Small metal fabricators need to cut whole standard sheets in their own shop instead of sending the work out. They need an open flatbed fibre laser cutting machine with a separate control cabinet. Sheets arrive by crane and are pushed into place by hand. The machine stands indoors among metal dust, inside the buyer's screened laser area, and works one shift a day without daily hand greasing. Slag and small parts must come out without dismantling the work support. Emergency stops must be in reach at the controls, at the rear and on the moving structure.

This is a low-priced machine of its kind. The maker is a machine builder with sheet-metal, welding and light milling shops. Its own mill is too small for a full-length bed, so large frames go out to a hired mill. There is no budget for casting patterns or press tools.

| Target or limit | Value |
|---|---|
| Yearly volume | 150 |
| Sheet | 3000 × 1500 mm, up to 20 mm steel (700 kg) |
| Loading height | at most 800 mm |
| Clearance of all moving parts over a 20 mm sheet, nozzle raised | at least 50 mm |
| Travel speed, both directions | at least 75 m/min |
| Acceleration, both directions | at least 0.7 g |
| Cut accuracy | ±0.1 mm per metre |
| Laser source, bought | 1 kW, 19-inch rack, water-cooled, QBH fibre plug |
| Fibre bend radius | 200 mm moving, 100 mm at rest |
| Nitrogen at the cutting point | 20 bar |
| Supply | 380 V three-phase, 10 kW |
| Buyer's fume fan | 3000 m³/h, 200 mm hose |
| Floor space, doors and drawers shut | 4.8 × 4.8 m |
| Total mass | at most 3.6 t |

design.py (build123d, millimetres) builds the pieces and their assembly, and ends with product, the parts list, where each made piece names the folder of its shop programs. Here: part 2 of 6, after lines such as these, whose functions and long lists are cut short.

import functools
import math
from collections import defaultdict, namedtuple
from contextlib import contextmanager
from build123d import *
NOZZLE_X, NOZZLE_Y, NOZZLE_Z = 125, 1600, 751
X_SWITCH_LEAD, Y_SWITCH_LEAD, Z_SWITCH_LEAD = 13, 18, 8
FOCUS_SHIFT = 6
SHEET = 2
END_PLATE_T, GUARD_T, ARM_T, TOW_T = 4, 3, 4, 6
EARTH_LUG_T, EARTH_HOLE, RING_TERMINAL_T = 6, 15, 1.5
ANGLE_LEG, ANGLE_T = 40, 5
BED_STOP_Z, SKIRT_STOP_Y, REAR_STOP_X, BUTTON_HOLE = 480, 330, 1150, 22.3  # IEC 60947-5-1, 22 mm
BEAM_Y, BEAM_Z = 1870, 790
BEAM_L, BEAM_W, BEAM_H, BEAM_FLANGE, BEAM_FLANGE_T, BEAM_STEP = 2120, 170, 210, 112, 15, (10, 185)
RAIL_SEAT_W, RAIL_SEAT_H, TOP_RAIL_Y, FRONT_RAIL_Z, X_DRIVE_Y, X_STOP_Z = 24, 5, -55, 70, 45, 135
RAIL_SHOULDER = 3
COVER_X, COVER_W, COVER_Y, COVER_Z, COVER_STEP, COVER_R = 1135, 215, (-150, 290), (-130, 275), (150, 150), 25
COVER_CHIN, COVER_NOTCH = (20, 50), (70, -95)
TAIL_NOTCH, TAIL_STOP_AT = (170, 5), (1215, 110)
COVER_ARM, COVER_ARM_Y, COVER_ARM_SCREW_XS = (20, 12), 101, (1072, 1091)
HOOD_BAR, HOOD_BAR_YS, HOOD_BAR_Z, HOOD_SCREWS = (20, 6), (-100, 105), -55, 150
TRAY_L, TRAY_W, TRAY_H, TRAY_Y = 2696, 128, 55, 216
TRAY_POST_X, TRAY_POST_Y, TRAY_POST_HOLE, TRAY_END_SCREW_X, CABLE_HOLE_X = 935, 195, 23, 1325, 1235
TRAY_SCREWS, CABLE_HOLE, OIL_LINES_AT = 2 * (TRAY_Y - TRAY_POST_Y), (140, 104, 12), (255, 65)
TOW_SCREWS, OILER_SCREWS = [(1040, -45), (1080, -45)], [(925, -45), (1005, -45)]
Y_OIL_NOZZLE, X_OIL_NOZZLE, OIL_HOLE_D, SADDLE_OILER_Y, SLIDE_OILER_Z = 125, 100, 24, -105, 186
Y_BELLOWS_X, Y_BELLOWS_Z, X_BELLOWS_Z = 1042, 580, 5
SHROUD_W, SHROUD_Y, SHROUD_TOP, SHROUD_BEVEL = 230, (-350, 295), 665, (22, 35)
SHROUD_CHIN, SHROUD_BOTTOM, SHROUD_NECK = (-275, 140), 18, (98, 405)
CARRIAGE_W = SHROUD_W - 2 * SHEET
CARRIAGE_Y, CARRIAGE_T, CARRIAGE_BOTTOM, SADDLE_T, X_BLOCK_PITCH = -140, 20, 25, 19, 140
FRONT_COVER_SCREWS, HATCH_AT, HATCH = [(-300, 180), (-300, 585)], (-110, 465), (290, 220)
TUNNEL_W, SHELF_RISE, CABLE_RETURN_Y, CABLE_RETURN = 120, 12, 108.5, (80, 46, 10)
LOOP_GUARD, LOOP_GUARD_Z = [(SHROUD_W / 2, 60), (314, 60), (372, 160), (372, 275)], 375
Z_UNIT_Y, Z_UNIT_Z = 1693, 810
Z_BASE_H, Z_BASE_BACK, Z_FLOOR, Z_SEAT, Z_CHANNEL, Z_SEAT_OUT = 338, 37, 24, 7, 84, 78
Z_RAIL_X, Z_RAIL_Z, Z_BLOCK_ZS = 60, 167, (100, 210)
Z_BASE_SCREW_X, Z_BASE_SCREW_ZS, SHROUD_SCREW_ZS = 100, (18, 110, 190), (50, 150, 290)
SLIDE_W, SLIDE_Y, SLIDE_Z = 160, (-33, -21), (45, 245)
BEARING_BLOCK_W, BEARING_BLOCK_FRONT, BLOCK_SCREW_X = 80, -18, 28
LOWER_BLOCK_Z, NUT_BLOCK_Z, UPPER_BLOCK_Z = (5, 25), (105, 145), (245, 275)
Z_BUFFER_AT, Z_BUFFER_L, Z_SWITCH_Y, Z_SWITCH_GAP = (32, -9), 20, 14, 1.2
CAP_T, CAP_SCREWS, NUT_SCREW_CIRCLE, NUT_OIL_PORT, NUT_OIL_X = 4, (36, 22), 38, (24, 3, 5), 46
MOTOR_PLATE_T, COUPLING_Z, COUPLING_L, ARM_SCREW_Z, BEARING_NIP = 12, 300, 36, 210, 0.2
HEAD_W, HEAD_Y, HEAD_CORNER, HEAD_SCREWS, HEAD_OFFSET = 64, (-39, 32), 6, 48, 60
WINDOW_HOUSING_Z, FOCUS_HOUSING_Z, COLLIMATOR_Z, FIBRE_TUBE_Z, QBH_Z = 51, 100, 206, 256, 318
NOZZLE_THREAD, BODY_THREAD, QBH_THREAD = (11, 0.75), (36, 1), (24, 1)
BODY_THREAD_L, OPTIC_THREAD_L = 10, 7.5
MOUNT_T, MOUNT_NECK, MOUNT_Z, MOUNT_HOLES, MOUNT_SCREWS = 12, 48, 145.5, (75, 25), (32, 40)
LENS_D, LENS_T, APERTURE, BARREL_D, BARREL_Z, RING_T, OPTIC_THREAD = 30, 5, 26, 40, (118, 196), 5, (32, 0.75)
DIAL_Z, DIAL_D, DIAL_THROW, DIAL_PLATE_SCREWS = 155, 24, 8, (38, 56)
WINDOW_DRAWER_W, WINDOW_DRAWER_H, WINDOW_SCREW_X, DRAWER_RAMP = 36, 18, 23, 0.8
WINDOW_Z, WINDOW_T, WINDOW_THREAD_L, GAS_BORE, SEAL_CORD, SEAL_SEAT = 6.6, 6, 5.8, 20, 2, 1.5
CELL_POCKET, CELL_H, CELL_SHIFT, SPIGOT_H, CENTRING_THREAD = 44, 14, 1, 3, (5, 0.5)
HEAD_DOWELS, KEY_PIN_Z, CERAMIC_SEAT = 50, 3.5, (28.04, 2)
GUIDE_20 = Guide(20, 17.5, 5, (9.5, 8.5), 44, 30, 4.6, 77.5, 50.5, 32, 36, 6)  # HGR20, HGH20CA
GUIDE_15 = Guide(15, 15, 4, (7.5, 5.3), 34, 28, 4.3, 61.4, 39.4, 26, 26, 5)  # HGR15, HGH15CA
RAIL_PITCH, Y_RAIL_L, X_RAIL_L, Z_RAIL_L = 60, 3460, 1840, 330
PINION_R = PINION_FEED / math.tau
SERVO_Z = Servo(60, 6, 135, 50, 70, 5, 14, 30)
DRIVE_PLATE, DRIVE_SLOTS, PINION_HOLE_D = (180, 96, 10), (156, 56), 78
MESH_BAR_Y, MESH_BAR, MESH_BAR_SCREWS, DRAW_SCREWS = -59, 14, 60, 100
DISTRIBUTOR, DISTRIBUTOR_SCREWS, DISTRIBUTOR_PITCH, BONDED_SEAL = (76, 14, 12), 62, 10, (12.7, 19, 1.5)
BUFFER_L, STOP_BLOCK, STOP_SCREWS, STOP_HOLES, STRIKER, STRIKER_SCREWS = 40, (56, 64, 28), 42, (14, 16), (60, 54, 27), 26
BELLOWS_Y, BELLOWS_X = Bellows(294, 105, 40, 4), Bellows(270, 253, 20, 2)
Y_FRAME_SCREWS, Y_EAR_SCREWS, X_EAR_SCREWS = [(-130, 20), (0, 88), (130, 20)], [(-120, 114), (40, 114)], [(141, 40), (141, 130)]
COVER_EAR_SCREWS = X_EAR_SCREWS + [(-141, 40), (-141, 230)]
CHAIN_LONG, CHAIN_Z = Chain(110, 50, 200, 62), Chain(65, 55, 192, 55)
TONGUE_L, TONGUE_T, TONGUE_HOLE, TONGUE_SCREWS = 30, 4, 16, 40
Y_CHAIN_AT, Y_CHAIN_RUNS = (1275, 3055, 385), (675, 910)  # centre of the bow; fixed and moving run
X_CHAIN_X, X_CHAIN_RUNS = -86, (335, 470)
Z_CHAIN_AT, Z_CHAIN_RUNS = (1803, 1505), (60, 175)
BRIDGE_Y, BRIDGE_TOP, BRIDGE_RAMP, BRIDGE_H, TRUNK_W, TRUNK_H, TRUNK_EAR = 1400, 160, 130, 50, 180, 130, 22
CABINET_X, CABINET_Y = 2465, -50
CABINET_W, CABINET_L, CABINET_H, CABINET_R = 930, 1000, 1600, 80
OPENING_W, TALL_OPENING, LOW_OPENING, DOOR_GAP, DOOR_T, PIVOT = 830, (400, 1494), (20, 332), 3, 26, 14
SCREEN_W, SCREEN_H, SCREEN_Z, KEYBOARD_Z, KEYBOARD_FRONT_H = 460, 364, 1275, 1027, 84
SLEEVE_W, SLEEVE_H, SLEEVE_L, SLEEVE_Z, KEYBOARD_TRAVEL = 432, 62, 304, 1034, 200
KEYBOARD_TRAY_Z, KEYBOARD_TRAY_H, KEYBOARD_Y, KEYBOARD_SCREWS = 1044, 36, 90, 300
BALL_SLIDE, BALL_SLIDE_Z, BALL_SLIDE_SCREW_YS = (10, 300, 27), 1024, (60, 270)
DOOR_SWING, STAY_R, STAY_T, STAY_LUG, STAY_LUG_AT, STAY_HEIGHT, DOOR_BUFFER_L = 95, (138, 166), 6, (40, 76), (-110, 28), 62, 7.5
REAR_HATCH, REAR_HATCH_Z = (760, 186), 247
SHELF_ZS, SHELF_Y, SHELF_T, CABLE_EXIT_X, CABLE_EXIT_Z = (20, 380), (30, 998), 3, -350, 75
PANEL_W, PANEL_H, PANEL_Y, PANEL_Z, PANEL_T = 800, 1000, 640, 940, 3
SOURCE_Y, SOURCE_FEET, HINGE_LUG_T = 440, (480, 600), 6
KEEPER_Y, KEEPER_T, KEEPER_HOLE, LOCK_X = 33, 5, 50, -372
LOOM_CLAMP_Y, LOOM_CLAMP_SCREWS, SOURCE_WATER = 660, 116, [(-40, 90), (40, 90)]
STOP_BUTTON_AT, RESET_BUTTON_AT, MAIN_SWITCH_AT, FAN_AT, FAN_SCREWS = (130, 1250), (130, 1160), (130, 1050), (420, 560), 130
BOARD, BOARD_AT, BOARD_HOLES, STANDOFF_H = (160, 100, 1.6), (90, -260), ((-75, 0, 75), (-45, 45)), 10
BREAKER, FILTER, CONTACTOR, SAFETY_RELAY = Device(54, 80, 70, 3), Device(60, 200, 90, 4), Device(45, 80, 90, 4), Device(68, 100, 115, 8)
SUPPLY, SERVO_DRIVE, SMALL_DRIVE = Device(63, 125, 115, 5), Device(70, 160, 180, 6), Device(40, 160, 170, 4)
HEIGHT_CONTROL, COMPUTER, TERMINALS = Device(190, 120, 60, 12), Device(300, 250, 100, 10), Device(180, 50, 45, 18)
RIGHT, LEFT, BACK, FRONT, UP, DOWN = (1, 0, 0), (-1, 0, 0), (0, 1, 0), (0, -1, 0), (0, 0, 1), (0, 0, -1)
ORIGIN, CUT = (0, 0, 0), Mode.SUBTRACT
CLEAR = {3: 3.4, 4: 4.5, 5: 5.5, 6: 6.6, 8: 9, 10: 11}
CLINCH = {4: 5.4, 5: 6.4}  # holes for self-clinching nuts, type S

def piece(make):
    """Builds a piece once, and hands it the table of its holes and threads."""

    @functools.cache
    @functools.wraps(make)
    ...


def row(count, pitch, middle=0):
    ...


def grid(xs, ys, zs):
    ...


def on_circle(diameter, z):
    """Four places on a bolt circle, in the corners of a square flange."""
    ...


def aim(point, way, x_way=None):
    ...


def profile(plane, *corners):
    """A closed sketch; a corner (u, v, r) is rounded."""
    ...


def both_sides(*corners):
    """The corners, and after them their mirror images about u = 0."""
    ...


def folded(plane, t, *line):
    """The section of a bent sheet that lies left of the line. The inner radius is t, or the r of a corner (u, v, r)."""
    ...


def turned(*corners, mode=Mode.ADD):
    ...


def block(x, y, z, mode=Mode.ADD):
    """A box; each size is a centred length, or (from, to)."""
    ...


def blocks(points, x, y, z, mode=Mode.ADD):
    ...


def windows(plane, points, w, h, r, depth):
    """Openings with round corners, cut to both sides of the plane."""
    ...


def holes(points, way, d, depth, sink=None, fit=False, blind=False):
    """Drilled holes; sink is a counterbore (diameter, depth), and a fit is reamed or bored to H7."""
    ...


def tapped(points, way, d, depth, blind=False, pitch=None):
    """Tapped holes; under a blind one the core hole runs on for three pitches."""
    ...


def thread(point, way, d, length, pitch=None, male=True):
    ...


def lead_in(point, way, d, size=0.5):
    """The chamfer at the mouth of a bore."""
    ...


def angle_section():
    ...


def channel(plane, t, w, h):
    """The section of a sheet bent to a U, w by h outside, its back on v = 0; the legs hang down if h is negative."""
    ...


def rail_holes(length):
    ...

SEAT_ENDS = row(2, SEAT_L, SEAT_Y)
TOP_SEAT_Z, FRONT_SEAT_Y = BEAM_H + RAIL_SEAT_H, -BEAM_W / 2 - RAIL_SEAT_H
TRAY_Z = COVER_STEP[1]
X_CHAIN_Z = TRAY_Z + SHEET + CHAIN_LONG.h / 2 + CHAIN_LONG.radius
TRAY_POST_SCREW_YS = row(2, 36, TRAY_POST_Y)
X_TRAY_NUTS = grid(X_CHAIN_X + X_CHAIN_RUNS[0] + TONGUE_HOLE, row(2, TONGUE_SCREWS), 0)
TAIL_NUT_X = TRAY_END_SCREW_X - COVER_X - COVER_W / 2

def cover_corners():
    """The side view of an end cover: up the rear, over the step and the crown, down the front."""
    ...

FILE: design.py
def cover_outline():
    heel, shoulder, step, nape, brow, chin, toe = cover_corners()
    return [heel, (*shoulder, 2 * SHEET), step, (*nape, 2 * SHEET), (*brow, COVER_R), (*chin, 2 * SHEET), toe]


def cover_hood(side):
    """Comes off by itself, and lays the Y drive open."""
    _, _, step, nape, brow, chin, toe = cover_corners()
    along = (Vector(0, *toe) - Vector(0, *chin)).normalized()
    with BuildPart() as hood:
        extrude(folded(Plane.YZ, SHEET, (step[0], step[1] - SHEET), nape, (*brow, COVER_R - SHEET), chin, toe), COVER_W / 2 - SHEET - 0.5, both=True)
        holes(grid(row(2, HOOD_SCREWS), HOOD_BAR_YS, COVER_Z[1]), DOWN, 5, SHEET)
        holes(grid(row(2, HOOD_SCREWS), COVER_Y[0], HOOD_BAR_Z), BACK, 5, SHEET)
        with Locations(aim((-side * COVER_W / 2, *chin), along, RIGHT)):
            block(2 * COVER_NOTCH[0], 10, (15, 80), CUT)  # passes over skirt and bellows
    return hood.part


def cover_tail(side):
    middle = COVER_X + COVER_W / 2
    with BuildPart() as tail:
        extrude(folded(Plane.YZ, SHEET, *cover_corners()[:3]), COVER_W / 2 - SHEET, both=True)
        blocks([(-side * COVER_W / 2, COVER_Y[1], 0)], 2 * TAIL_NOTCH[0], 10, (COVER_Z[0], TAIL_NOTCH[1]), CUT)  # leaves a hand 105 to the skirt's ear, ISO 13854
        windows(Plane.XY.offset(TRAY_Z), [(side * (CABLE_HOLE_X - middle), TRAY_Y)], *CABLE_HOLE, SHEET)
        holes([(side * TAIL_NUT_X, TRAY_Y, TRAY_Z)], DOWN, CLINCH[4], SHEET)
        holes([(side * (TAIL_STOP_AT[0] - middle), COVER_Y[1], TAIL_STOP_AT[1])], FRONT, BUTTON_HOLE, SHEET)
    return tail.part


@piece
def make_right_cover_hood():
    return cover_hood(1)


@piece
def make_left_cover_hood():
    return cover_hood(-1)


@piece
def make_right_cover_tail():
    return cover_tail(1)


@piece
def make_left_cover_tail():
    return cover_tail(-1)


@piece
def make_cover_outer_wall():
    with BuildPart() as wall:
        extrude(profile(Plane.YZ, *cover_outline()), SHEET / 2, both=True)
    return wall.part


def ear_screws(x, ears):
    return [(x, y, X_BELLOWS_Z + z) for y, z in ears]


@piece
def make_cover_inner_wall():
    _, shoulder, step, nape, brow, chin, _ = cover_outline()
    half, top, low = BEAM_W / 2, X_BELLOWS_Z + BELLOWS_X.h - BELLOWS_X.pleat, COVER_ARM[1]
    with BuildPart() as wall:
        extrude(profile(Plane.YZ, (COVER_Y[1], low), shoulder, step, nape, brow, chin[:2], (SEAT_ENDS[0] - 5, chin[1]), (SEAT_ENDS[0] - 5, low),
                        (-half, low), (-half, top, 10), (half, top, 10), (half, low)), SHEET / 2, both=True)
        holes(ear_screws(-SHEET / 2, COVER_EAR_SCREWS), RIGHT, CLINCH[4], SHEET)
        holes([(-SHEET / 2, *OIL_LINES_AT)], RIGHT, 44, SHEET)
    return wall.part


@piece
def make_cover_arm():
    """Reaches from the seat under the inner wall to the outer wall."""
    with BuildPart() as arm:
        block((BEAM_L / 2 + 2 - COVER_X, COVER_W - SHEET), *COVER_ARM)
        holes(grid([x - COVER_X for x in COVER_ARM_SCREW_XS], 0, COVER_ARM[1] / 2), DOWN, 7, COVER_ARM[1])
    return arm.part


@piece
def make_hood_bar():
    with BuildPart() as bar:
        block(COVER_W - 2 * SHEET, HOOD_BAR[0], (-HOOD_BAR[1], 0))
        tapped(grid(row(2, HOOD_SCREWS), 0, 0), DOWN, 4, HOOD_BAR[1])
    return bar.part


@piece
def make_x_chain_tray():
    """The right half; turned about, it serves the left side."""
    with BuildPart() as tray:
        extrude(channel(Plane.YZ, SHEET, TRAY_W, TRAY_H), TRAY_L / 2)
        windows(Plane.XY, [(CABLE_HOLE_X, 0)], *CABLE_HOLE, SHEET)
        holes(grid(TRAY_POST_X + TRAY_POST_HOLE, row(3, TRAY_SCREWS), 0) + [(TRAY_END_SCREW_X, 0, 0)], UP, 5, SHEET)
        holes(X_TRAY_NUTS, UP, CLINCH[4], SHEET)
    return tray.part


@piece
def make_tray_end():
    with BuildPart() as end:
        extrude(profile(Plane.YZ, *both_sides((TRAY_W / 2, 0, 2 * SHEET), (TRAY_W / 2, TRAY_H))), SHEET / 2, both=True)
    return end.part


@piece
def make_tray_post():
    ys, leg = [y - TRAY_POST_Y for y in TRAY_POST_SCREW_YS], TRAY_POST_HOLE + 14
    with BuildPart() as post:
        extrude(folded(Plane.XZ, ARM_T, (-leg, 0), (0, 0), (0, TRAY_Z - ARM_T), (leg, TRAY_Z - ARM_T)), 30, both=True)
        holes(grid(-TRAY_POST_HOLE, ys, 0), UP, CLEAR[5], ARM_T)
        tapped(grid(TRAY_POST_HOLE, row(2, TRAY_SCREWS), TRAY_Z), DOWN, 4, ARM_T)
    return post.part


@piece
def make_tow_arm():
    """Reaches from the right seat over the skirt to the moving end of the Y chain. Origin: on top of the chain"""
    t, chain_top = TOW_T, Y_CHAIN_AT[2] + CHAIN_LONG.radius + CHAIN_LONG.h / 2
    mouth = Y_CHAIN_AT[1] - Y_CHAIN_RUNS[1] - BEAM_Y - SEAT_ENDS[1]
    screws = [(x - Y_CHAIN_AT[0], 0, BEAM_Z + z - chain_top) for x, z in TOW_SCREWS]
    (inner, _, height), half = screws[0], CHAIN_LONG.w / 2
    with BuildPart() as arm:
        extrude(folded(Plane.YZ, t, (0, 40), (0, 0), (mouth, 0)), half, both=True)
        extrude(profile(Plane.XZ, (half, 40), (half, height + 50, 20), (inner - 14, height + 50, 5), (inner - 14, height - 20, 5), (inner + 54, height - 20, 5),
                        (inner + 74, height, 10), (0, height, 20), (0, 40)), -t)  # stays 55 off the skirt's ear
        holes(screws, BACK, CLEAR[6], t)
        tapped(grid(row(2, TONGUE_SCREWS), mouth - TONGUE_HOLE, 0), UP, 4, t)
    return arm.part


# ---------------------------------------------------------------- Carriage and shroud

SADDLE_Z = TOP_SEAT_Z + GUIDE_20.block_h
X_BLOCK_SCREW_XS = [x for middle in row(2, X_BLOCK_PITCH) for x in row(2, GUIDE_20.along, middle)]
SADDLE_SCREW_XS = row(4, 60)
Z_LIFT = Z_UNIT_Z - BEAM_Z
SHROUD_SCREWS = [(Z_UNIT_Y - BEAM_Y + (Z_FLOOR + Z_BASE_BACK) / 2, Z_LIFT + z) for z in SHROUD_SCREW_ZS]
NECK_SCREWS = grid(row(2, 120), SHROUD_NECK[0], SADDLE_Z + SADDLE_T / 2)
X_SHELF_L, X_SHELF_Z = X_CHAIN_X + X_CHAIN_RUNS[1] + TONGUE_L - NOZZLE_X, X_CHAIN_Z + CHAIN_LONG.radius + CHAIN_LONG.h / 2
HATCH_SCREWS = (row(2, HATCH[0] - 40, HATCH_AT[0]), row(2, HATCH[1] + 22, HATCH_AT[1]))
Z_ANCHOR_DROP = BEAM_Z + SHROUD_TOP - SHEET - (Z_CHAIN_AT[1] - Z_CHAIN_RUNS[0] - TONGUE_HOLE)
Z_CHAIN_INNER = CHAIN_Z.radius - CHAIN_Z.h / 2
LOOP_LID_Z = X_SHELF_Z + SHELF_RISE + ARM_T


@piece
def make_carriage_plate():
    """Its front face lies on y = 0."""
    t = CARRIAGE_T
    with BuildPart() as plate:
        block(CARRIAGE_W, (0, t), (CARRIAGE_BOTTOM, SADDLE_Z))
        holes(grid(X_BLOCK_SCREW_XS, 0, row(2, GUIDE_20.across, FRONT_RAIL_Z)), BACK, CLEAR[5], t, sink=(10, t - 11))
        tapped(grid(row(2, 2 * Z_BASE_SCREW_X), 0, [Z_LIFT + z for z in Z_BASE_SCREW_ZS]), BACK, 6, t)
        tapped(grid(0, 0, row(2, STRIKER_SCREWS, X_STOP_Z)), BACK, 8, t)
        tapped(grid(SADDLE_SCREW_XS, t / 2, SADDLE_Z), DOWN, 8, 19, blind=True)
    return plate.part


@piece
def make_carriage_saddle():
    t, rear = SADDLE_T, SHROUD_NECK[0] - SHEET
    with BuildPart() as saddle:
        block(CARRIAGE_W, (CARRIAGE_Y, rear), (0, t))
        holes([(0, X_DRIVE_Y, t)], DOWN, PINION_HOLE_D, t)
        holes(grid(X_BLOCK_SCREW_XS, row(2, GUIDE_20.across, TOP_RAIL_Y), t), DOWN, CLEAR[5], t, sink=(10, t - 11))
        holes(grid(SADDLE_SCREW_XS, CARRIAGE_Y + CARRIAGE_T / 2, t), DOWN, CLEAR[8], t)
        tapped(grid(row(2, DRIVE_SLOTS[0]), row(2, DRIVE_SLOTS[1], X_DRIVE_Y), t), DOWN, 8, t)
        tapped(grid(row(2, MESH_BAR_SCREWS), X_DRIVE_Y + MESH_BAR_Y, t), DOWN, 5, t)
        holes([(0, TOP_RAIL_Y, t)], DOWN, OIL_HOLE_D, t)
        tapped([(X_OIL_NOZZLE, X_DRIVE_Y - PINION_R, t)], DOWN, 6, t)
        tapped(grid(row(2, DISTRIBUTOR_SCREWS), SADDLE_OILER_Y, t), DOWN, 4, 10, blind=True)
        tapped([(x, rear, t / 2) for x, _, _ in NECK_SCREWS], FRONT, 4, 10, blind=True)
    return saddle.part


def shroud_side():
    """The overhang is open below the X chain, whose bow passes through it when the carriage goes left."""
    (chin_y, chin_z), (neck_y, neck_z) = SHROUD_CHIN, SHROUD_NECK
    front, rear, low = SHROUD_Y[0] + SHROUD_BEVEL[1], SHROUD_Y[1], SHROUD_BOTTOM
    half, top = BELLOWS_X.w / 2, X_BELLOWS_Z + BELLOWS_X.h
    plate, inner, under = CARRIAGE_Y + CARRIAGE_T, half - BELLOWS_X.pleat, top - BELLOWS_X.pleat
    tunnel = [(TRAY_Y + y, z) for y, z in both_sides((-TUNNEL_W / 2, neck_z), (-TUNNEL_W / 2, X_SHELF_Z + SHELF_RISE + ARM_T))]
    with BuildPart() as side:
        extrude(profile(Plane.YZ, (front, chin_z), (chin_y, chin_z), (chin_y, low), (plate, low), (plate, under), (inner, under), (inner, low), (half + 14, low),
                        (half + 14, top), (neck_y, top), (neck_y, neck_z, 18), *tunnel, (rear, neck_z, 15), (rear, SHROUD_TOP - SHEET), (front, SHROUD_TOP - SHEET)),
                SHEET / 2, both=True)
        holes([(-SHEET / 2, y, z) for y, z in SHROUD_SCREWS + FRONT_COVER_SCREWS], RIGHT, CLEAR[4], SHEET)
        holes(ear_screws(-SHEET / 2, X_EAR_SCREWS), RIGHT, CLINCH[4], SHEET)
    return side.part


@piece
def make_left_shroud_side():
    return shroud_side()


@piece
def make_right_shroud_side():
    with BuildPart() as side:
        add(shroud_side())
        windows(Plane.YZ, [(CABLE_RETURN_Y, X_CHAIN_Z + CHAIN_LONG.radius)], *CABLE_RETURN, SHEET)  # the leads turn back in here
        windows(Plane.YZ, [HATCH_AT], *HATCH, 10, SHEET)
        holes(grid(-SHEET / 2, *HATCH_SCREWS), RIGHT, CLINCH[4], SHEET)
    return side.part


@piece
def make_shroud_hatch():
    """The way to the plugs and screws of the X and Z motors"""
    with BuildPart() as hatch:
        with BuildSketch(Plane.YZ), Locations(HATCH_AT):
            RectangleRounded(HATCH[0] + 20, HATCH[1] + 42, 6)
        extrude(amount=SHEET)
        windows(Plane.YZ, grid(HATCH_AT[0], row(8, 16, HATCH_AT[1]), 0), 180, 6, 3, SHEET)
        holes(grid(0, *HATCH_SCREWS), RIGHT, CLEAR[4], SHEET)
    return hatch.part


@piece
def make_shroud_neck():
    neck_y, neck_z = SHROUD_NECK
    with BuildPart() as neck:
        extrude(folded(Plane.YZ, SHEET, (neck_y, SADDLE_Z), (neck_y, neck_z, 18), (neck_y + 28, neck_z)), CARRIAGE_W / 2, both=True)
        holes(NECK_SCREWS, FRONT, CLEAR[4], SHEET)
    return neck.part


@piece
def make_shroud_roof():
    half, (front, rear), (bevel_x, bevel_y) = SHROUD_W / 2, SHROUD_Y, SHROUD_BEVEL
    with BuildPart() as roof:
        extrude(profile(Plane.XY, *both_sides((half - bevel_x, front), (half, front + bevel_y), (half, rear))), -SHEET)
        windows(Plane.XY, grid(0, row(2, 2 * CHAIN_Z.radius, Z_CHAIN_AT[0] - BEAM_Y), 0), CHAIN_Z.w + 6, CHAIN_Z.h + 6, 3, SHEET)
    return roof.part


@piece
def make_shroud_front():
    half, front, (bevel_x, bevel_y) = CARRIAGE_W / 2, SHROUD_Y[0], SHROUD_BEVEL
    line = both_sides((-half, front + bevel_y + 28), (-half, front + bevel_y - 3), (bevel_x - SHEET - half, front))
    with BuildPart() as cover:
        extrude(folded(Plane.XY.offset(SHROUD_CHIN[1]), SHEET, *line), SHROUD_TOP - SHEET - SHROUD_CHIN[1])
        for side in (-1, 1):
            holes([(side * half, y, z) for y, z in FRONT_COVER_SCREWS], (-side, 0, 0), CLINCH[4], SHEET)
    return cover.part


@piece
def make_shroud_back():
    with BuildPart() as back:
        block(CARRIAGE_W, (-SHEET, 0), (SHROUD_NECK[1] + 15 - SHROUD_TOP, -SHEET))
        holes(grid(row(2, TONGUE_SCREWS), 0, -SHEET - Z_ANCHOR_DROP), FRONT, 10, SHEET)  # the driver's way to the Z chain's anchor
    return back.part


@piece
def make_x_chain_arm():
    """Roofs the tunnel, and holds the moving end of the X chain from above, far enough to the right for the whole travel"""
    with BuildPart() as arm:
        extrude(folded(Plane.XZ, ARM_T, (-SHROUD_W / 2, SHELF_RISE), (X_SHELF_L - 72, SHELF_RISE), (X_SHELF_L - 34, 0), (X_SHELF_L, 0)), CHAIN_LONG.w / 2, both=True)
        tapped(grid(X_SHELF_L - TONGUE_L + TONGUE_HOLE, row(2, TONGUE_SCREWS), 0), UP, 4, ARM_T)
    return arm.part


@piece
def make_loop_guard():
    """Walls in the turn of leads and fibre from the X chain into the shroud; they are tied to it through the slots"""
    x, y = LOOP_GUARD[2]
    with BuildPart() as guard:
        extrude(folded(Plane.XY.offset(LOOP_GUARD_Z), SHEET, *LOOP_GUARD), LOOP_LID_Z - LOOP_GUARD_Z)
        windows(Plane.YZ.offset(x), grid(row(2, 16, y + 26), row(3, 55, LOOP_LID_Z - 95), 0), 4, 12, 2, SHEET)
    return guard.part


@piece
def make_loop_lid():
    with BuildPart() as lid:
        extrude(profile(Plane.XY, *LOOP_GUARD, (SHROUD_W / 2, LOOP_GUARD[-1][1])), SHEET)
    return lid.part


@piece
def make_z_chain_anchor():
    drop = Z_ANCHOR_DROP
    with BuildPart() as anchor:
        extrude(folded(Plane.YZ, ARM_T, (0, -drop - 14), (0, 0), (-40, 0)), CHAIN_Z.w / 2, both=True)
        tapped(grid(row(2, TONGUE_SCREWS), 0, -drop), FRONT, 4, ARM_T)
    return anchor.part


# ---------------------------------------------------------------- Z unit

Z_BLOCK_SCREWS = ([x for middle in row(2, 2 * Z_RAIL_X) for x in row(2, GUIDE_15.across, middle)],
                  [z for middle in Z_BLOCK_ZS for z in row(2, GUIDE_15.along, middle)])
BEARING_BLOCK_SCREW_ZS = (sum(LOWER_BLOCK_Z) / 2, *row(2, 14, sum(UPPER_BLOCK_Z) / 2))
NUT_BLOCK_SCREWS = (row(2, 46), row(2, 24, sum(NUT_BLOCK_Z) / 2))
MOTOR_PLATE_SCREWS = (row(2, 2 * Z_RAIL_X), (Z_SEAT + Z_BASE_BACK) / 2)
HEAD_MOUNT_SCREWS = (row(2, MOUNT_HOLES[0]), row(3, MOUNT_HOLES[1], NOZZLE_Z + MOUNT_Z - Z_UNIT_Z))
ARM_SCREW_XS = row(2, 30)
Z_SHOULDER_X = Z_RAIL_X + GUIDE_15.rail_w / 2
Z_SWITCH_ZS = (LOWER_BLOCK_Z[1] + Z_BUFFER_L + Z_SWITCH_LEAD, UPPER_BLOCK_Z[0] - Z_BUFFER_L - Z_SWITCH_LEAD)


@piece
def make_z_base():
    half, web, lip = CARRIAGE_W / 2, Z_BASE_BACK - Z_FLOOR, Z_SEAT - RAIL_SHOULDER
    with BuildPart() as base:
        extrude(profile(Plane.XY, *both_sides((Z_CHANNEL / 2, Z_FLOOR), (Z_CHANNEL / 2, Z_SEAT), (Z_SHOULDER_X, Z_SEAT), (Z_SHOULDER_X, lip), (Z_SEAT_OUT, lip),
                                              (Z_SEAT_OUT, Z_FLOOR), (half, Z_FLOOR), (half, Z_BASE_BACK))), Z_BASE_H)
        tapped(grid(-Z_SEAT_OUT, Z_SWITCH_Y, Z_SWITCH_ZS), RIGHT, 8, Z_SEAT_OUT - Z_CHANNEL / 2, pitch=1)  # the limit switches look at the nut block's side
        tapped(grid(row(2, 2 * Z_RAIL_X), Z_SEAT, [Z_RAIL_Z + z for z in rail_holes(Z_RAIL_L)]), BACK, 4, 12, blind=True)
        holes(grid(row(2, 2 * Z_BASE_SCREW_X), Z_BASE_BACK, Z_BASE_SCREW_ZS), FRONT, CLEAR[6], web)
        holes(grid(row(2, 2 * BLOCK_SCREW_X), Z_BASE_BACK, BEARING_BLOCK_SCREW_ZS), FRONT, CLEAR[5], web, sink=(10, 6))
        tapped(grid(*MOTOR_PLATE_SCREWS, Z_BASE_H), DOWN, 6, 15, blind=True)
        for side in (-1, 1):
            tapped(grid(side * half, Z_FLOOR + web / 2, SHROUD_SCREW_ZS), (-side, 0, 0), 4, 10, blind=True)
    return base.part


def bearing_block(height, screw_zs, inward):
    """The body of a bearing block; its two buffers look along inward, toward the nut."""
    face, way = (height, DOWN) if inward == UP else (0, UP)
    x, y = Z_BUFFER_AT
    block(BEARING_BLOCK_W, (BEARING_BLOCK_FRONT, Z_FLOOR), (0, height))
    tapped(grid(row(2, 2 * BLOCK_SCREW_X), Z_FLOOR, screw_zs), FRONT, 5, 11, blind=True)
    tapped(grid((-x, x), y, face), way, 4, 10, blind=True)


@piece
def make_lower_bearing_block():
    height = LOWER_BLOCK_Z[1] - LOWER_BLOCK_Z[0]
    with BuildPart() as housing:
        bearing_block(height, height / 2, UP)
        holes([(0, 0, height)], DOWN, 22, height)
        holes([(0, 0, height)], DOWN, 25.98, 10, fit=True, blind=True)  # bearing 6000, seat N7
        lead_in((0, 0, height), DOWN, 25.98)
    return housing.part


@piece
def make_upper_bearing_block():
    height = UPPER_BLOCK_Z[1] - UPPER_BLOCK_Z[0]
    with BuildPart() as housing:
        bearing_block(height, [z - UPPER_BLOCK_Z[0] for z in BEARING_BLOCK_SCREW_ZS[1:]], DOWN)
        holes([(0, 0, height)], DOWN, 24, height)
        holes([(0, 0, height)], DOWN, 28, 16 - BEARING_NIP, fit=True, blind=True)  # two bearings 7001, proud so that the cap clamps them
        lead_in((0, 0, height), DOWN, 28)
        tapped(grid(row(2, CAP_SCREWS[0]), row(2, CAP_SCREWS[1]), height), DOWN, 4, 10, blind=True)
    return housing.part


@piece
def make_bearing_cap():
    with BuildPart() as cap:
        with BuildSketch():
            RectangleRounded(48, 35, 4)
        extrude(amount=CAP_T)
        holes([ORIGIN], UP, 24, CAP_T)
        holes(grid(row(2, CAP_SCREWS[0]), row(2, CAP_SCREWS[1]), 0), UP, CLEAR[4], CAP_T)
    return cap.part


@piece
def make_nut_block():
    height = NUT_BLOCK_Z[1] - NUT_BLOCK_Z[0]
    with BuildPart() as housing:
        block(BEARING_BLOCK_W, (SLIDE_Y[1], Z_FLOOR - 3), (0, height))
        holes([(0, 0, height)], DOWN, 28, height, fit=True)  # ball nut 1610, DIN 69051
        lead_in((0, 0, height), DOWN, 28)
        tapped(on_circle(NUT_SCREW_CIRCLE, height), DOWN, 5, 12, blind=True)
        tapped(grid(NUT_BLOCK_SCREWS[0], SLIDE_Y[1], [z - NUT_BLOCK_Z[0] for z in NUT_BLOCK_SCREWS[1]]), BACK, 5, 12, blind=True)
    return housing.part


@piece
def make_z_motor_plate():
    t = MOTOR_PLATE_T
    with BuildPart() as plate:
        extrude(profile(Plane.XY, *both_sides((Z_SEAT_OUT, SLIDE_Y[0], 4), (Z_SEAT_OUT, Z_BASE_BACK, 4))), t)
        holes([(0, 0, t)], DOWN, SERVO_Z.pilot, t, fit=True)
        lead_in((0, 0, t), DOWN, SERVO_Z.pilot)
        tapped(on_circle(SERVO_Z.circle, t), DOWN, SERVO_Z.screw, t)
        holes(grid(*MOTOR_PLATE_SCREWS, t), DOWN, CLEAR[6], t)
    return plate.part


@piece
def make_z_slide():
    front, t = SLIDE_Y[0], SLIDE_Y[1] - SLIDE_Y[0]
    with BuildPart() as slide:
        extrude(profile(Plane.XZ.offset(-front), *both_sides((SLIDE_W / 2, SLIDE_Z[0], 5), (SLIDE_W / 2, SLIDE_Z[1], 5))), -t)
        holes(grid(Z_BLOCK_SCREWS[0], front, Z_BLOCK_SCREWS[1]), BACK, CLEAR[4], t, sink=(8, 4.2))
        holes(grid(NUT_BLOCK_SCREWS[0], front, NUT_BLOCK_SCREWS[1]), BACK, CLEAR[5], t, sink=(10, 6))
        tapped(grid(HEAD_MOUNT_SCREWS[0], front, HEAD_MOUNT_SCREWS[1]) + grid(ARM_SCREW_XS, front, ARM_SCREW_Z), BACK, 5, t)
        tapped(grid(row(2, DISTRIBUTOR_SCREWS), front, SLIDE_OILER_Z), BACK, 4, t)
        holes(grid(row(2, 2 * Z_RAIL_X), front, sum(Z_BLOCK_ZS) / 2), BACK, 14, t)  # oil lines
        holes([(NUT_OIL_X, front, NUT_BLOCK_Z[1] + NUT_OIL_PORT[2])], BACK, 10, t)
    return slide.part


@piece
def make_z_chain_arm():
    """Rises from the slide, clear of the motor, to the moving end of the Z chain."""
    face = Z_CHAIN_AT[0] - Z_CHAIN_INNER - Z_UNIT_Y
    top, jog = Z_CHAIN_AT[1] - Z_CHAIN_RUNS[1] - Z_UNIT_Z, ARM_SCREW_Z + 30
    with BuildPart() as arm:
        extrude(folded(Plane.YZ, ARM_T, (SLIDE_Y[0], ARM_SCREW_Z - 14), (SLIDE_Y[0], jog - 8), (face + ARM_T, jog + 12), (face + ARM_T, top)), 30, both=True)
        holes(grid(ARM_SCREW_XS, SLIDE_Y[0], ARM_SCREW_Z), FRONT, CLEAR[5], ARM_T)
        tapped(grid(row(2, TONGUE_SCREWS), face, top - TONGUE_HOLE), BACK, 4, ARM_T)
    return arm.part


# ---------------------------------------------------------------- Cutting head

HEAD_CORNERS = (row(2, HEAD_SCREWS), row(2, HEAD_SCREWS))
GAS_PORT, WATER_PORT = (0, 24), (-17, 26)
CELL_R, CELL_Z = CELL_POCKET / 2 - CELL_SHIFT, SPIGOT_H + CELL_H / 2
CENTRING_SCREWS, CENTRING_PLUNGERS = {FRONT: -HEAD_Y[0], LEFT: HEAD_W / 2}, {BACK: HEAD_Y[1], RIGHT: HEAD_W / 2}  # side: how far its face is from the axis
AMPLIFIER_Y, AMPLIFIER_SCREW_ZS = -18, row(2, 56, 50)
FOCUS_TICKS = [[Vector(0, r, SHEET).rotate(Axis.Z, math.degrees(math.asin(mm / DIAL_THROW))) for r in (16, 20 if mm % 3 else 23)]
               for mm in range(-FOCUS_SHIFT, FOCUS_SHIFT + 1)]  # one for each millimetre


def seal_seat(point, way, bore):
    """A recess that squeezes an O-ring by a quarter, and backs it against the gas inside."""
    holes([point], way, bore + 2 * SEAL_CORD, SEAL_SEAT, blind=True)


def head_section(plane=Plane.XY):
    half, (front, rear), c = HEAD_W / 2, HEAD_Y, HEAD_CORNER
    return profile(plane, *both_sides((half - c, front), (half, front + c), (half, rear - 2), (half - 2, rear)))


@piece
def make_window_housing():
    """Takes the window drawer in its top, the gas at its side and the nozzle body below."""
    height, half = FOCUS_HOUSING_Z - WINDOW_HOUSING_Z, WINDOW_DRAWER_W / 2
    with BuildPart() as housing:
        extrude(head_section(), height)
        extrude(profile(Plane.XY.offset(height), *both_sides((half + 2, HEAD_Y[0]), (half, HEAD_Y[0] + 2), (half, half, 6))), -WINDOW_DRAWER_H, mode=CUT)
        holes([ORIGIN], UP, GAS_BORE, height - WINDOW_DRAWER_H)
        seal_seat((0, 0, height - WINDOW_DRAWER_H), DOWN, GAS_BORE)
        seal_seat(ORIGIN, UP, BODY_THREAD[0])
        tapped([ORIGIN], UP, BODY_THREAD[0], BODY_THREAD_L, blind=True, pitch=BODY_THREAD[1])
        holes(grid(*HEAD_CORNERS, 0), UP, CLEAR[4], height, sink=(8, 18))
        tapped([(-HEAD_W / 2, *GAS_PORT)], RIGHT, 5, 8, blind=True)
        holes([(-HEAD_W / 2, *GAS_PORT)], RIGHT, 4.2, HEAD_W / 2 - 8)
        tapped(grid(row(2, 2 * WINDOW_SCREW_X), HEAD_Y[0], height - WINDOW_DRAWER_H / 2), BACK, 3, 8, blind=True)
        holes([(WINDOW_SCREW_X, HEAD_Y[0], height - WINDOW_DRAWER_H + KEY_PIN_Z)], BACK, 2.98, 8, fit=True, blind=True)  # dowel 3 m6, pressed
        holes(grid(row(2, HEAD_DOWELS), 0, height), DOWN, 4.02, 6, fit=True, blind=True)
    return housing.part


@piece
def make_window_drawer():
    half, front, height = WINDOW_DRAWER_W / 2 - 0.1, HEAD_Y[0], WINDOW_DRAWER_H - 0.1
    with BuildPart() as drawer:
        extrude(profile(Plane.XY, *both_sides((27, front - 6, 2), (27, front), (half, front, 2.2), (half, half, 7))), height)
        extrude(profile(Plane.YZ, (half - DRAWER_RAMP, 0), (half, 0), (half, DRAWER_RAMP)), half, both=True, mode=CUT)  # rides over the seal below
        holes([(0, 0, height)], DOWN, GAS_BORE, height)
        holes([(0, 0, height)], DOWN, GAS_BORE + 2 * SEAL_CORD, height - WINDOW_Z + SEAL_SEAT, blind=True)
        holes([(0, 0, height)], DOWN, 28, height - WINDOW_Z, fit=True, blind=True)  # protective window 27.9 x 6
        tapped([(0, 0, height)], DOWN, OPTIC_THREAD[0], WINDOW_THREAD_L, blind=True, pitch=OPTIC_THREAD[1])
        holes(grid(row(2, 2 * WINDOW_SCREW_X), front - 6, WINDOW_DRAWER_H / 2), BACK, CLEAR[3], 6)
        holes([(WINDOW_SCREW_X, front - 6, KEY_PIN_Z)], BACK, CLEAR[3], 6)  # upside down, the key pin holds it out of its screws' reach
    return drawer.part

@piece
def make_focus_housing():
    height, (front, rear) = COLLIMATOR_Z - FOCUS_HOUSING_Z, HEAD_Y
    dial_z, mount_z = DIAL_Z - FOCUS_HOUSING_Z, MOUNT_Z - FOCUS_HOUSING_Z
    with BuildPart() as housing:
        extrude(head_section(), height)
        holes([(0, 0, height)], DOWN, BARREL_D, COLLIMATOR_Z - BARREL_Z[0] + FOCUS_SHIFT, fit=True, blind=True)
        holes([(0, 0, height)], DOWN, CELL_POCKET, SPIGOT_H, fit=True, blind=True)
        lead_in((0, 0, height), DOWN, CELL_POCKET)
        holes(grid(row(2, HEAD_DOWELS), 0, 0), UP, 3.98, 6, fit=True, blind=True)  # dowels 4 m6, pressed
        holes([ORIGIN], UP, 25, BARREL_Z[0] - FOCUS_SHIFT - FOCUS_HOUSING_Z)
        holes([(0, front, dial_z)], BACK, DIAL_D, 24, sink=(33, 4), fit=True)
        tapped(grid(*HEAD_CORNERS, 0), UP, 4, 11, blind=True)
        tapped(grid(*HEAD_CORNERS, height), DOWN, 4, 11, blind=True)
        tapped(grid(row(2, DIAL_PLATE_SCREWS[0]), front, row(2, DIAL_PLATE_SCREWS[1], dial_z)), BACK, 3, 8, blind=True)
        tapped(grid(row(2, MOUNT_SCREWS[0]), rear, row(2, MOUNT_SCREWS[1], mount_z)), FRONT, 4, 10, blind=True)
        tapped(grid(HEAD_W / 2, AMPLIFIER_Y, AMPLIFIER_SCREW_ZS), LEFT, 3, 8, blind=True)
    return housing.part


@piece
def make_collimator_housing():
    height = FIBRE_TUBE_Z - COLLIMATOR_Z
    with BuildPart() as housing:
        extrude(head_section(), height)
        holes([ORIGIN], UP, 25, height)
        holes([ORIGIN], UP, CELL_POCKET, SPIGOT_H + CELL_H + 0.05, fit=True, blind=True)
        lead_in(ORIGIN, UP, CELL_POCKET)
        for sides, (d, pitch) in ((CENTRING_SCREWS, CENTRING_THREAD), (CENTRING_PLUNGERS, (6, 1))):
            for (x, y, _), face in sides.items():
                tapped([(x * face, y * face, CELL_Z)], (-x, -y, 0), d, face - CELL_R, pitch=pitch)
        tapped([(0, 0, height)], DOWN, BODY_THREAD[0], BODY_THREAD_L, blind=True, pitch=BODY_THREAD[1])
        holes(grid(*HEAD_CORNERS, height), DOWN, CLEAR[4], height, sink=(8, 19))
        for side in (-1, 1):
            holes([(side * HEAD_W / 2, *WATER_PORT)], (-side, 0, 0), 4.2, HEAD_W / 2)  # cooling water
            tapped([(side * HEAD_W / 2, *WATER_PORT)], (-side, 0, 0), 5, 8, blind=True)
    return housing.part


@piece
def make_head_mount():
    """The 90 x 63 mounting face of a cutting head, with its six holes on 75 x 50."""
    reach = HEAD_OFFSET - HEAD_Y[1]
    with BuildPart() as mount:
        with BuildSketch(Plane.XZ):
            RectangleRounded(90, 63, 5)
        extrude(amount=MOUNT_T)
        block(MOUNT_NECK, (-reach, 0), 63)
        holes(grid(row(2, MOUNT_HOLES[0]), -MOUNT_T, row(3, MOUNT_HOLES[1])), BACK, CLEAR[5], MOUNT_T, sink=(9, 7))
        holes(grid(row(2, MOUNT_SCREWS[0]), 0, row(2, MOUNT_SCREWS[1])), FRONT, CLEAR[4], reach, sink=(8, 6))
    return mount.part


@piece
def make_dial_plate():
    with BuildPart() as plate:
        with BuildSketch():
            RectangleRounded(50, 70, 5)
        extrude(amount=SHEET)
        holes([ORIGIN], UP, 27, SHEET)
        for start, end in FOCUS_TICKS:
            blocks([aim(start, UP, end - start)], (0, (end - start).length), 0.2, (-0.3, 0), CUT)
        holes(grid(row(2, DIAL_PLATE_SCREWS[0]), row(2, DIAL_PLATE_SCREWS[1]), 0), UP, CLEAR[3], SHEET)
    return plate.part


# Turned pieces: (radius, z) along the outside, and along the bore
NOZZLE_OUT, NOZZLE_BORE = [(2, 0), (14, 7), (14, 10), (5.5, 10), (5.5, 16)], (1.5, 6)
LOCK_RING_OUT, LOCK_RING_IN = [(19, 0), (21, 2), (21, 15)], [(12.5, 0), (12.5, 3), (17.5, 3), (17.5, 15)]
FLUTES, FLUTE_D, FLUTE_CIRCLE, FLUTE_L = 12, 6, 46, 9
NOZZLE_BODY_OUT, NOZZLE_BODY_BORE = [(17, -CERAMIC_SEAT[1]), (17, 0), (18, 0), (18, 8), (20, 8), (27, 27), (27, 29), (18, 29), (18, 37)], 16
FIBRE_TUBE_OUT, FIBRE_TUBE_BORE = [(18, -8), (18, 0), (22.5, 0), (22.5, QBH_Z - FIBRE_TUBE_Z - 1), (21.5, QBH_Z - FIBRE_TUBE_Z)], 23
NOZZLE_RELIEF, NOZZLE_BODY_RELIEFS, FIBRE_TUBE_RELIEF = (4.9, 10, 11.5), [(17.2, 6, 8), (17.2, 29, 31)], (17.2, -2, 0)
BARREL_L, BARREL_R, BARREL_GROOVE = BARREL_Z[1] - BARREL_Z[0], BARREL_D / 2 - 0.03, (16, *row(2, 4.06, DIAL_Z - BARREL_Z[0]))
BARREL_OUT = [(BARREL_R - 0.5, 0), (BARREL_R, 0.5), (BARREL_R, BARREL_L - 0.5), (BARREL_R - 0.5, BARREL_L)]
BARREL_CORE = (OPTIC_THREAD[0] - OPTIC_THREAD[1]) / 2
BARREL_IN = [(BARREL_CORE, 0), (BARREL_CORE, RING_T + 4), (15.05, RING_T + 4), (15.05, RING_T + LENS_T + 1), (APERTURE / 2, RING_T + LENS_T + 1), (APERTURE / 2, BARREL_L)]
CELL_IN, SPIGOT_R = [*BARREL_IN[:-1], (APERTURE / 2, CELL_H)], CELL_POCKET / 2 - 0.015
DIAL_R, DIAL_GROOVE = DIAL_D / 2 - 0.03, (10.35, -8.8, -6)
DIAL_OUT = [(DIAL_R - 0.5, -18.5), (DIAL_R, -18), (DIAL_R, -3.95), (16, -3.95), (16, -0.05), (13, -0.05), (13, 11), (12, 12)]


def solid(outside, bore=0):
    """Closes a turned outline along the axis, or along a plain bore."""
    return [(bore / 2, outside[0][1]), *outside, (bore / 2, outside[-1][1])]


def groove(root, start, end):
    turned((root, start), (root + 10, start), (root + 10, end), (root, end), mode=CUT)


@piece
def make_nozzle():
    top = NOZZLE_OUT[-1][1]
    with BuildPart() as nozzle:
        turned(*solid(NOZZLE_OUT, NOZZLE_BORE[0]))
        turned((0, 2), (NOZZLE_BORE[1] / 2, 3.8), (NOZZLE_BORE[1] / 2, top), (0, top), mode=CUT)
        groove(*NOZZLE_RELIEF)
        thread((0, 0, top), DOWN, NOZZLE_THREAD[0], 4.5, NOZZLE_THREAD[1])
    return nozzle.part


@piece
def make_lock_ring():
    with BuildPart() as ring:
        turned(*LOCK_RING_OUT, *reversed(LOCK_RING_IN))
        with Locations((0, 0, LOCK_RING_OUT[-1][1])), PolarLocations(FLUTE_CIRCLE / 2, FLUTES):
            Cylinder(FLUTE_D / 2, 2 * FLUTE_L, mode=CUT)
        tapped([(0, 0, LOCK_RING_OUT[-1][1])], DOWN, BODY_THREAD[0], 9, pitch=BODY_THREAD[1])
    return ring.part


@piece
def make_nozzle_body():
    with BuildPart() as body:
        turned(*solid(NOZZLE_BODY_OUT, NOZZLE_BODY_BORE))
        holes([(0, 0, -CERAMIC_SEAT[1])], UP, *CERAMIC_SEAT, fit=True, blind=True)  # centres the ceramic ring
        seal_seat(ORIGIN, UP, GAS_BORE)
        for relief in NOZZLE_BODY_RELIEFS:
            groove(*relief)
        thread(ORIGIN, UP, BODY_THREAD[0], 6, BODY_THREAD[1])
        thread((0, 0, NOZZLE_BODY_OUT[-1][1]), DOWN, BODY_THREAD[0], 6, BODY_THREAD[1])
    return body.part


@piece
def make_fibre_tube():
    with BuildPart() as tube:
        turned(*solid(FIBRE_TUBE_OUT, FIBRE_TUBE_BORE))
        groove(*FIBRE_TUBE_RELIEF)
        thread((0, 0, FIBRE_TUBE_OUT[0][1]), UP, BODY_THREAD[0], 6, BODY_THREAD[1])
        tapped([(0, 0, FIBRE_TUBE_OUT[-1][1])], DOWN, QBH_THREAD[0], 12, pitch=QBH_THREAD[1])
    return tube.part


@piece
def make_lens_barrel():
    with BuildPart() as barrel:
        turned(*BARREL_OUT, *reversed(BARREL_IN))
        groove(*BARREL_GROOVE)
        tapped([ORIGIN], UP, OPTIC_THREAD[0], OPTIC_THREAD_L, pitch=OPTIC_THREAD[1])
    return barrel.part


@piece
def make_lens_cell():
    """Two fine screws shift it by 1 each way against two spring plungers, and the focus by 1.25 in the nozzle."""
    with BuildPart() as cell:
        turned((CELL_R, 0), (CELL_R, CELL_H), *reversed(CELL_IN))
        tapped([ORIGIN], UP, OPTIC_THREAD[0], OPTIC_THREAD_L, pitch=OPTIC_THREAD[1])
    return cell.part


@piece
def make_spigot_ring():
    """Centres the collimator housing on the focus housing, and carries the lens cell."""
    with BuildPart() as ring:
        turned(*solid([(SPIGOT_R, -SPIGOT_H), (SPIGOT_R, SPIGOT_H)], APERTURE))
    return ring.part


@piece
def make_lens_ring():
    with BuildPart() as ring:
        turned(*solid([(OPTIC_THREAD[0] / 2, 0), (OPTIC_THREAD[0] / 2, RING_T)], APERTURE))
        holes(grid(row(2, 28.6), 0, 0), UP, 1.2, 2, blind=True)  # pin spanner
        thread(ORIGIN, UP, OPTIC_THREAD[0], RING_T, OPTIC_THREAD[1])
    return ring.part


@piece
def make_focus_dial():
    with BuildPart() as dial:
        turned(*solid(DIAL_OUT))
        groove(*DIAL_GROOVE)
        holes([(DIAL_THROW, 0, DIAL_OUT[0][1])], UP, 3.98, 6, fit=True, blind=True)  # dowel 4 m6, pressed
        holes([(0, 9, DIAL_OUT[-1][1])], DOWN, 1.5, 1, blind=True)  # index
    return dial.part


# ---------------------------------------------------------------- Cabinet

INNER_W = CABINET_W - 2 * SHEET
DOOR_W = OPENING_W - 2 * DOOR_GAP
PIVOT_X = DOOR_W / 2 - PIVOT
TALL_DOOR_Z = sum(TALL_OPENING) / 2
SCREEN_SCREWS = (row(2, SCREEN_W - 18), row(2, SCREEN_H - 80))
PANEL_SCREWS = (row(2, PANEL_W - 40), row(2, PANEL_H - 40))
DEVICES = {  # name: sizes, and places on the mounting plate
    "Circuit breaker": (BREAKER, [(330, 360)]),
    "Line filter": (FILTER, [(230, 335)]),
    "Contactor": (CONTACTOR, [(125, 360), (35, 360)]),
    "Safety relay": (SAFETY_RELAY, [(-50, 360)]),
    "Power supply": (SUPPLY, [(-135, 360)]),
    "Branch breaker": (BREAKER, [*((x, 360) for x in row(3, 60, -275)), (340, -200)]),
    "Small breaker": (BREAKER, [(60, 215), (340, 130)]),
    "Servo drive": (SERVO_DRIVE, [(x, 50) for x in row(3, 100, -220)]),
    "Z servo drive": (SMALL_DRIVE, [(-30, 50)]),
    "Height controller": (HEIGHT_CONTROL, [(180, 50)]),
    "Computer": (COMPUTER, [(-200, -270)]),
    "Terminal strip": (TERMINALS, [(280, -400)]),
}
DEVICE_NUTS = [(x, PANEL_T, z + dz) for device, spots in DEVICES.values() for x, z in spots for dz in row(2, device.h + 16)]
FAN_NUTS = grid(-SHEET / 2, row(2, FAN_SCREWS, FAN_AT[0]), row(2, FAN_SCREWS, FAN_AT[1]))
FLOOR_NUTS = grid(row(2, SOURCE_FEET[0]), row(2, SOURCE_FEET[1], SOURCE_Y), -SHELF_T) + grid(row(2, LOOM_CLAMP_SCREWS, CABLE_EXIT_X), LOOM_CLAMP_Y, -SHELF_T)
REAR_HATCH_SCREWS = (row(3, 290), row(2, REAR_HATCH[1] + 20, REAR_HATCH_Z))
TRUNK_END = BRIDGE_TOP / 2 + 20
TRUNK_L = BRIDGE_Y - TRUNK_END - CABINET_Y - CABINET_L
TRUNK_SCREW_XS = row(2, TRUNK_W + TRUNK_EAR, CABLE_EXIT_X)
BACK_NUTS = grid(REAR_HATCH_SCREWS[0], -SHEET, REAR_HATCH_SCREWS[1]) + grid(TRUNK_SCREW_XS, -SHEET, CABLE_EXIT_Z)


@piece
def make_cabinet_left_wall():
    with BuildPart() as wall:
        extrude(profile(Plane.YZ, (0, 0), (CABINET_L, 0), (CABINET_L, CABINET_H, CABINET_R), (0, CABINET_H, CABINET_R)), SHEET / 2, both=True)
    return wall.part


@piece
def make_cabinet_right_wall():
    """Takes stop and reset button, main switch and fan"""
    x = SHEET / 2
    with BuildPart() as wall:
        add(make_cabinet_left_wall())
        holes([(x, *at) for at in (STOP_BUTTON_AT, RESET_BUTTON_AT, MAIN_SWITCH_AT)], LEFT, BUTTON_HOLE, SHEET)
        windows(Plane.YZ, [FAN_AT], 122, 122, 12, SHEET)
        holes(FAN_NUTS, RIGHT, CLINCH[4], SHEET)
    return wall.part


@piece
def make_cabinet_roof():
    eaves, r = TALL_OPENING[1], CABINET_R - SHEET
    with BuildPart() as roof:
        extrude(folded(Plane.YZ, SHEET, (CABINET_L, 0), (CABINET_L, CABINET_H - eaves, r), (0, CABINET_H - eaves, r), (0, 0)), INNER_W / 2, both=True)
    return roof.part


@piece
def make_cabinet_front():
    with BuildPart() as front:
        block(INNER_W, (0, SHEET), (0, TALL_OPENING[1]))
        for opening in (TALL_OPENING, LOW_OPENING):
            block(OPENING_W, (0, SHEET), opening, CUT)
    return front.part


@piece
def make_cabinet_back():
    with BuildPart() as back:
        block(INNER_W, (-SHEET, 0), (0, TALL_OPENING[1]))
        windows(Plane.XZ, grid(row(3, 160), row(8, 16, 1350), 0), 130, 6, 3, SHEET)  # vents
        windows(Plane.XZ, [(0, REAR_HATCH_Z)], *REAR_HATCH, 10, SHEET)
        holes(BACK_NUTS, BACK, CLINCH[4], SHEET)
        holes([(CABLE_EXIT_X, 0, CABLE_EXIT_Z)], FRONT, 96, SHEET)
        holes([(-CABLE_EXIT_X, 0, CABLE_EXIT_Z)], FRONT, 32.3, SHEET)
        holes([(x, 0, z) for x, z in SOURCE_WATER], FRONT, 22.3, SHEET)
    return back.part


@piece
def make_rear_hatch():
    """The way to the water, power and fibre connections of the source"""
    with BuildPart() as hatch:
        with BuildSketch(Plane.XZ), Locations((0, REAR_HATCH_Z)):
            RectangleRounded(REAR_HATCH[0] + 30, REAR_HATCH[1] + 38, 6)
        extrude(amount=-SHEET)
        windows(Plane.XZ, grid(row(3, 160), row(8, 16, REAR_HATCH_Z), 0), 130, 6, 3, SHEET)
        holes(grid(REAR_HATCH_SCREWS[0], 0, REAR_HATCH_SCREWS[1]), BACK, CLEAR[4], SHEET)
    return hatch.part


@piece
def make_cable_bridge():
    """A tread plate over loom and fibre, across the aisle. Origin: on the floor where they come from the cabinet"""
    top, bed_end = BRIDGE_TOP / 2, Y_CHAIN_AT[0] - CABINET_X - CABLE_EXIT_X
    start, end = bed_end - 70, TRUNK_W / 2 + 60
    with BuildPart() as bridge:
        extrude(folded(Plane.YZ.offset(start), GUARD_T, *both_sides((-top - BRIDGE_RAMP, 0), (-top, BRIDGE_H))), end - start)
        for x, side in ((0, -1), (bed_end, 1)):
            blocks([aim((x, side * (top + BRIDGE_RAMP), 0), (0, side * BRIDGE_H, BRIDGE_RAMP), RIGHT)], TRUNK_W, 2 * (BRIDGE_RAMP - 10), 20, CUT)
    return bridge.part


@piece
def make_cable_trunk():
    """Covers them from the cabinet's back to the bridge"""
    with BuildPart() as trunk:
        extrude(channel(Plane.XZ.shift_origin((0, 0, TRUNK_H)), GUARD_T, TRUNK_W, -TRUNK_H), TRUNK_L)
    return trunk.part


@piece
def make_trunk_cap():
    with BuildPart() as cap:
        extrude(profile(Plane.XZ, *both_sides((TRUNK_W / 2, BRIDGE_H - 2), (TRUNK_W / 2, TRUNK_H, 2 * GUARD_T))), -GUARD_T)
    return cap.part


@piece
def make_trunk_ear():
    with BuildPart() as ear:
        block(TRUNK_EAR, (0, GUARD_T), 80)
        holes([ORIGIN], BACK, 5, GUARD_T)
    return ear.part


@piece
def make_cabinet_shelf():
    """Serves as the floor too."""
    with BuildPart() as shelf:
        extrude(channel(Plane.YZ.shift_origin((0, sum(SHELF_Y) / 2, 0)), SHELF_T, SHELF_Y[1] - SHELF_Y[0], -SHELF_ZS[0]), INNER_W / 2, both=True)
        holes(grid(row(2, 2 * CABLE_EXIT_X), SOURCE_Y, 0), DOWN, 96, SHELF_T)
        holes(FLOOR_NUTS, UP, CLINCH[5], SHELF_T)
    return shelf.part


@piece
def make_cabinet_bar():
    with BuildPart() as bar:
        extrude(angle_section(), INNER_W / 2, both=True)
        tapped(grid(PANEL_SCREWS[0], 0, ANGLE_LEG / 2), BACK, 5, ANGLE_T)
    return bar.part


def device_screws(device):
    return grid(0, 0, row(2, device.h + 16))


@piece
def make_mounting_plate():
    with BuildPart() as plate:
        block(PANEL_W, (0, PANEL_T), PANEL_H)
        holes(grid(PANEL_SCREWS[0], 0, PANEL_SCREWS[1]), BACK, 6, PANEL_T)
        holes(DEVICE_NUTS, FRONT, CLINCH[4], PANEL_T)
        tapped([(BOARD_AT[0] + x, 0, BOARD_AT[1] + z) for x, z, _ in grid(*BOARD_HOLES, 0)], BACK, 3, PANEL_T)
    return plate.part


def door(opening):
    """A pan about the middle of its face, with the pivot holes in its upper and lower flange."""
    height = opening[1] - opening[0] - 2 * DOOR_GAP
    with BuildPart() as pan:
        extrude(channel(Plane.XY, SHEET, DOOR_W, DOOR_T), height / 2 - 3 * SHEET, both=True)
        extrude(channel(Plane(ORIGIN, UP, LEFT), SHEET, height, DOOR_T), DOOR_W / 2 - 3 * SHEET, both=True)
        holes([(PIVOT_X, PIVOT, height / 2)], DOWN, 8.2, height)
        holes([(LOCK_X, 0, 0)], BACK, 16.2, SHEET)  # quarter-turn lock M16
    return pan.part


@piece
def make_tall_door():
    screen_z = SCREEN_Z - TALL_DOOR_Z
    with BuildPart() as pan:
        add(door(TALL_OPENING))
        windows(Plane.XZ, [(0, screen_z)], SCREEN_W - 36, SCREEN_H - 36, 1, SHEET)
        windows(Plane.XZ, [(0, SLEEVE_Z - TALL_DOOR_Z)], SLEEVE_W, SLEEVE_H, 1, SHEET)
        holes(grid(SCREEN_SCREWS[0], 0, [screen_z + z for z in SCREEN_SCREWS[1]]), BACK, CLEAR[4], SHEET)
    return pan.part


@piece
def make_low_door():
    return door(LOW_OPENING)


@piece
def make_door_keeper():
    """The door's buffer sits on its face, and the lock's cam turns behind it."""
    with BuildPart() as keeper:
        extrude(folded(Plane.XZ, KEEPER_T, (-KEEPER_HOLE - 18, 0), (0, 0), (0, 45)), 20, both=True)
        tapped([(-KEEPER_HOLE, 0, 0)], UP, 5, KEEPER_T)
    return keeper.part


@piece
def make_door_stay():
    """A quadrant about the door's pivot. When the door is open its hook lies on the buffer of the stay lug"""
    (inner, outer), skin, face = STAY_R, SHEET - PIVOT, STAY_LUG_AT[1] + DOOR_BUFFER_L
    with BuildPart() as stay:
        with BuildSketch():
            Circle(outer)
            Circle(inner, mode=CUT)
            with Locations(Rot(0, 0, -DOOR_SWING) * Pos(STAY_LUG_AT[0] + 13, face)):
                Rectangle(50, 14, align=(Align.MAX, Align.MIN))
            with Locations(Rot(0, 0, -DOOR_SWING) * Pos(0, face + 14)):
                Rectangle(3 * outer, outer, align=(Align.CENTER, Align.MIN), mode=CUT)
            with Locations((-(inner + outer) / 2, skin)):
                Rectangle(160, 20, align=(Align.CENTER, Align.MIN))
                Rectangle(4 * outer, outer, align=(Align.CENTER, Align.MAX), mode=CUT)
        extrude(amount=STAY_T / 2, both=True)
    return stay.part


@piece
def make_stay_lug():
    with BuildPart() as lug:
        extrude(profile(Plane.XZ, *both_sides((STAY_LUG[0] / 2, 0), (STAY_LUG[0] / 2, STAY_LUG[1], 5))), STAY_T)
        tapped([(0, 0, STAY_HEIGHT)], FRONT, 5, STAY_T)
    return lug.part


@piece
def make_earth_lug():
    with BuildPart() as lug:
        extrude(profile(Plane.XY, *both_sides((20, 0), (20, EARTH_HOLE + 10, 5))), -EARTH_LUG_T)
        tapped([(0, EARTH_HOLE, 0)], DOWN, 6, EARTH_LUG_T)
    return lug.part


@piece
def make_hinge_lug():
    with BuildPart() as lug:
        extrude(profile(Plane.XY, *both_sides((20, SHEET - PIVOT), (20, 12, 5))), -HINGE_LUG_T)
        tapped([ORIGIN], DOWN, 6, HINGE_LUG_T)
    return lug.part


@piece
def make_keyboard_sleeve():
    half, high = SLEEVE_W / 2 + SHEET, SLEEVE_H / 2 + SHEET
    with BuildPart() as sleeve:
        extrude(folded(Plane.XZ, SHEET, *both_sides((16 - half, high), (-half, high), (-half, -high))), -SLEEVE_L)
        for side in (-1, 1):
            holes(grid(side * half, BALL_SLIDE_SCREW_YS, BALL_SLIDE_Z - SLEEVE_Z), (-side, 0, 0), CLEAR[4], SHEET)
    return sleeve.part


@piece
def make_keyboard_tray():
    """Its flanges hang down between the ball slides, so that the keys stand just under the top of the front."""
    half = SLEEVE_W / 2 - BALL_SLIDE[0]
    with BuildPart() as tray:
        extrude(channel(Plane.XZ, SHEET, 2 * half, -KEYBOARD_TRAY_H), -SLEEVE_L)
        holes(grid(row(2, KEYBOARD_SCREWS), KEYBOARD_Y, 0), DOWN, CLEAR[4], SHEET)
        for side in (-1, 1):
            holes(grid(side * half, [SHEET + y for y in BALL_SLIDE_SCREW_YS], BALL_SLIDE_Z - KEYBOARD_TRAY_Z), (-side, 0, 0), CLEAR[4], SHEET)
    return tray.part


@piece
def make_keyboard_front():
    half = KEYBOARD_FRONT_H / 2
    with BuildPart() as front:
        extrude(folded(Plane.YZ, SHEET, (-14, -half), (0, -half), (0, half), (-14, half)), SCREEN_W / 2, both=True)
    return front.part
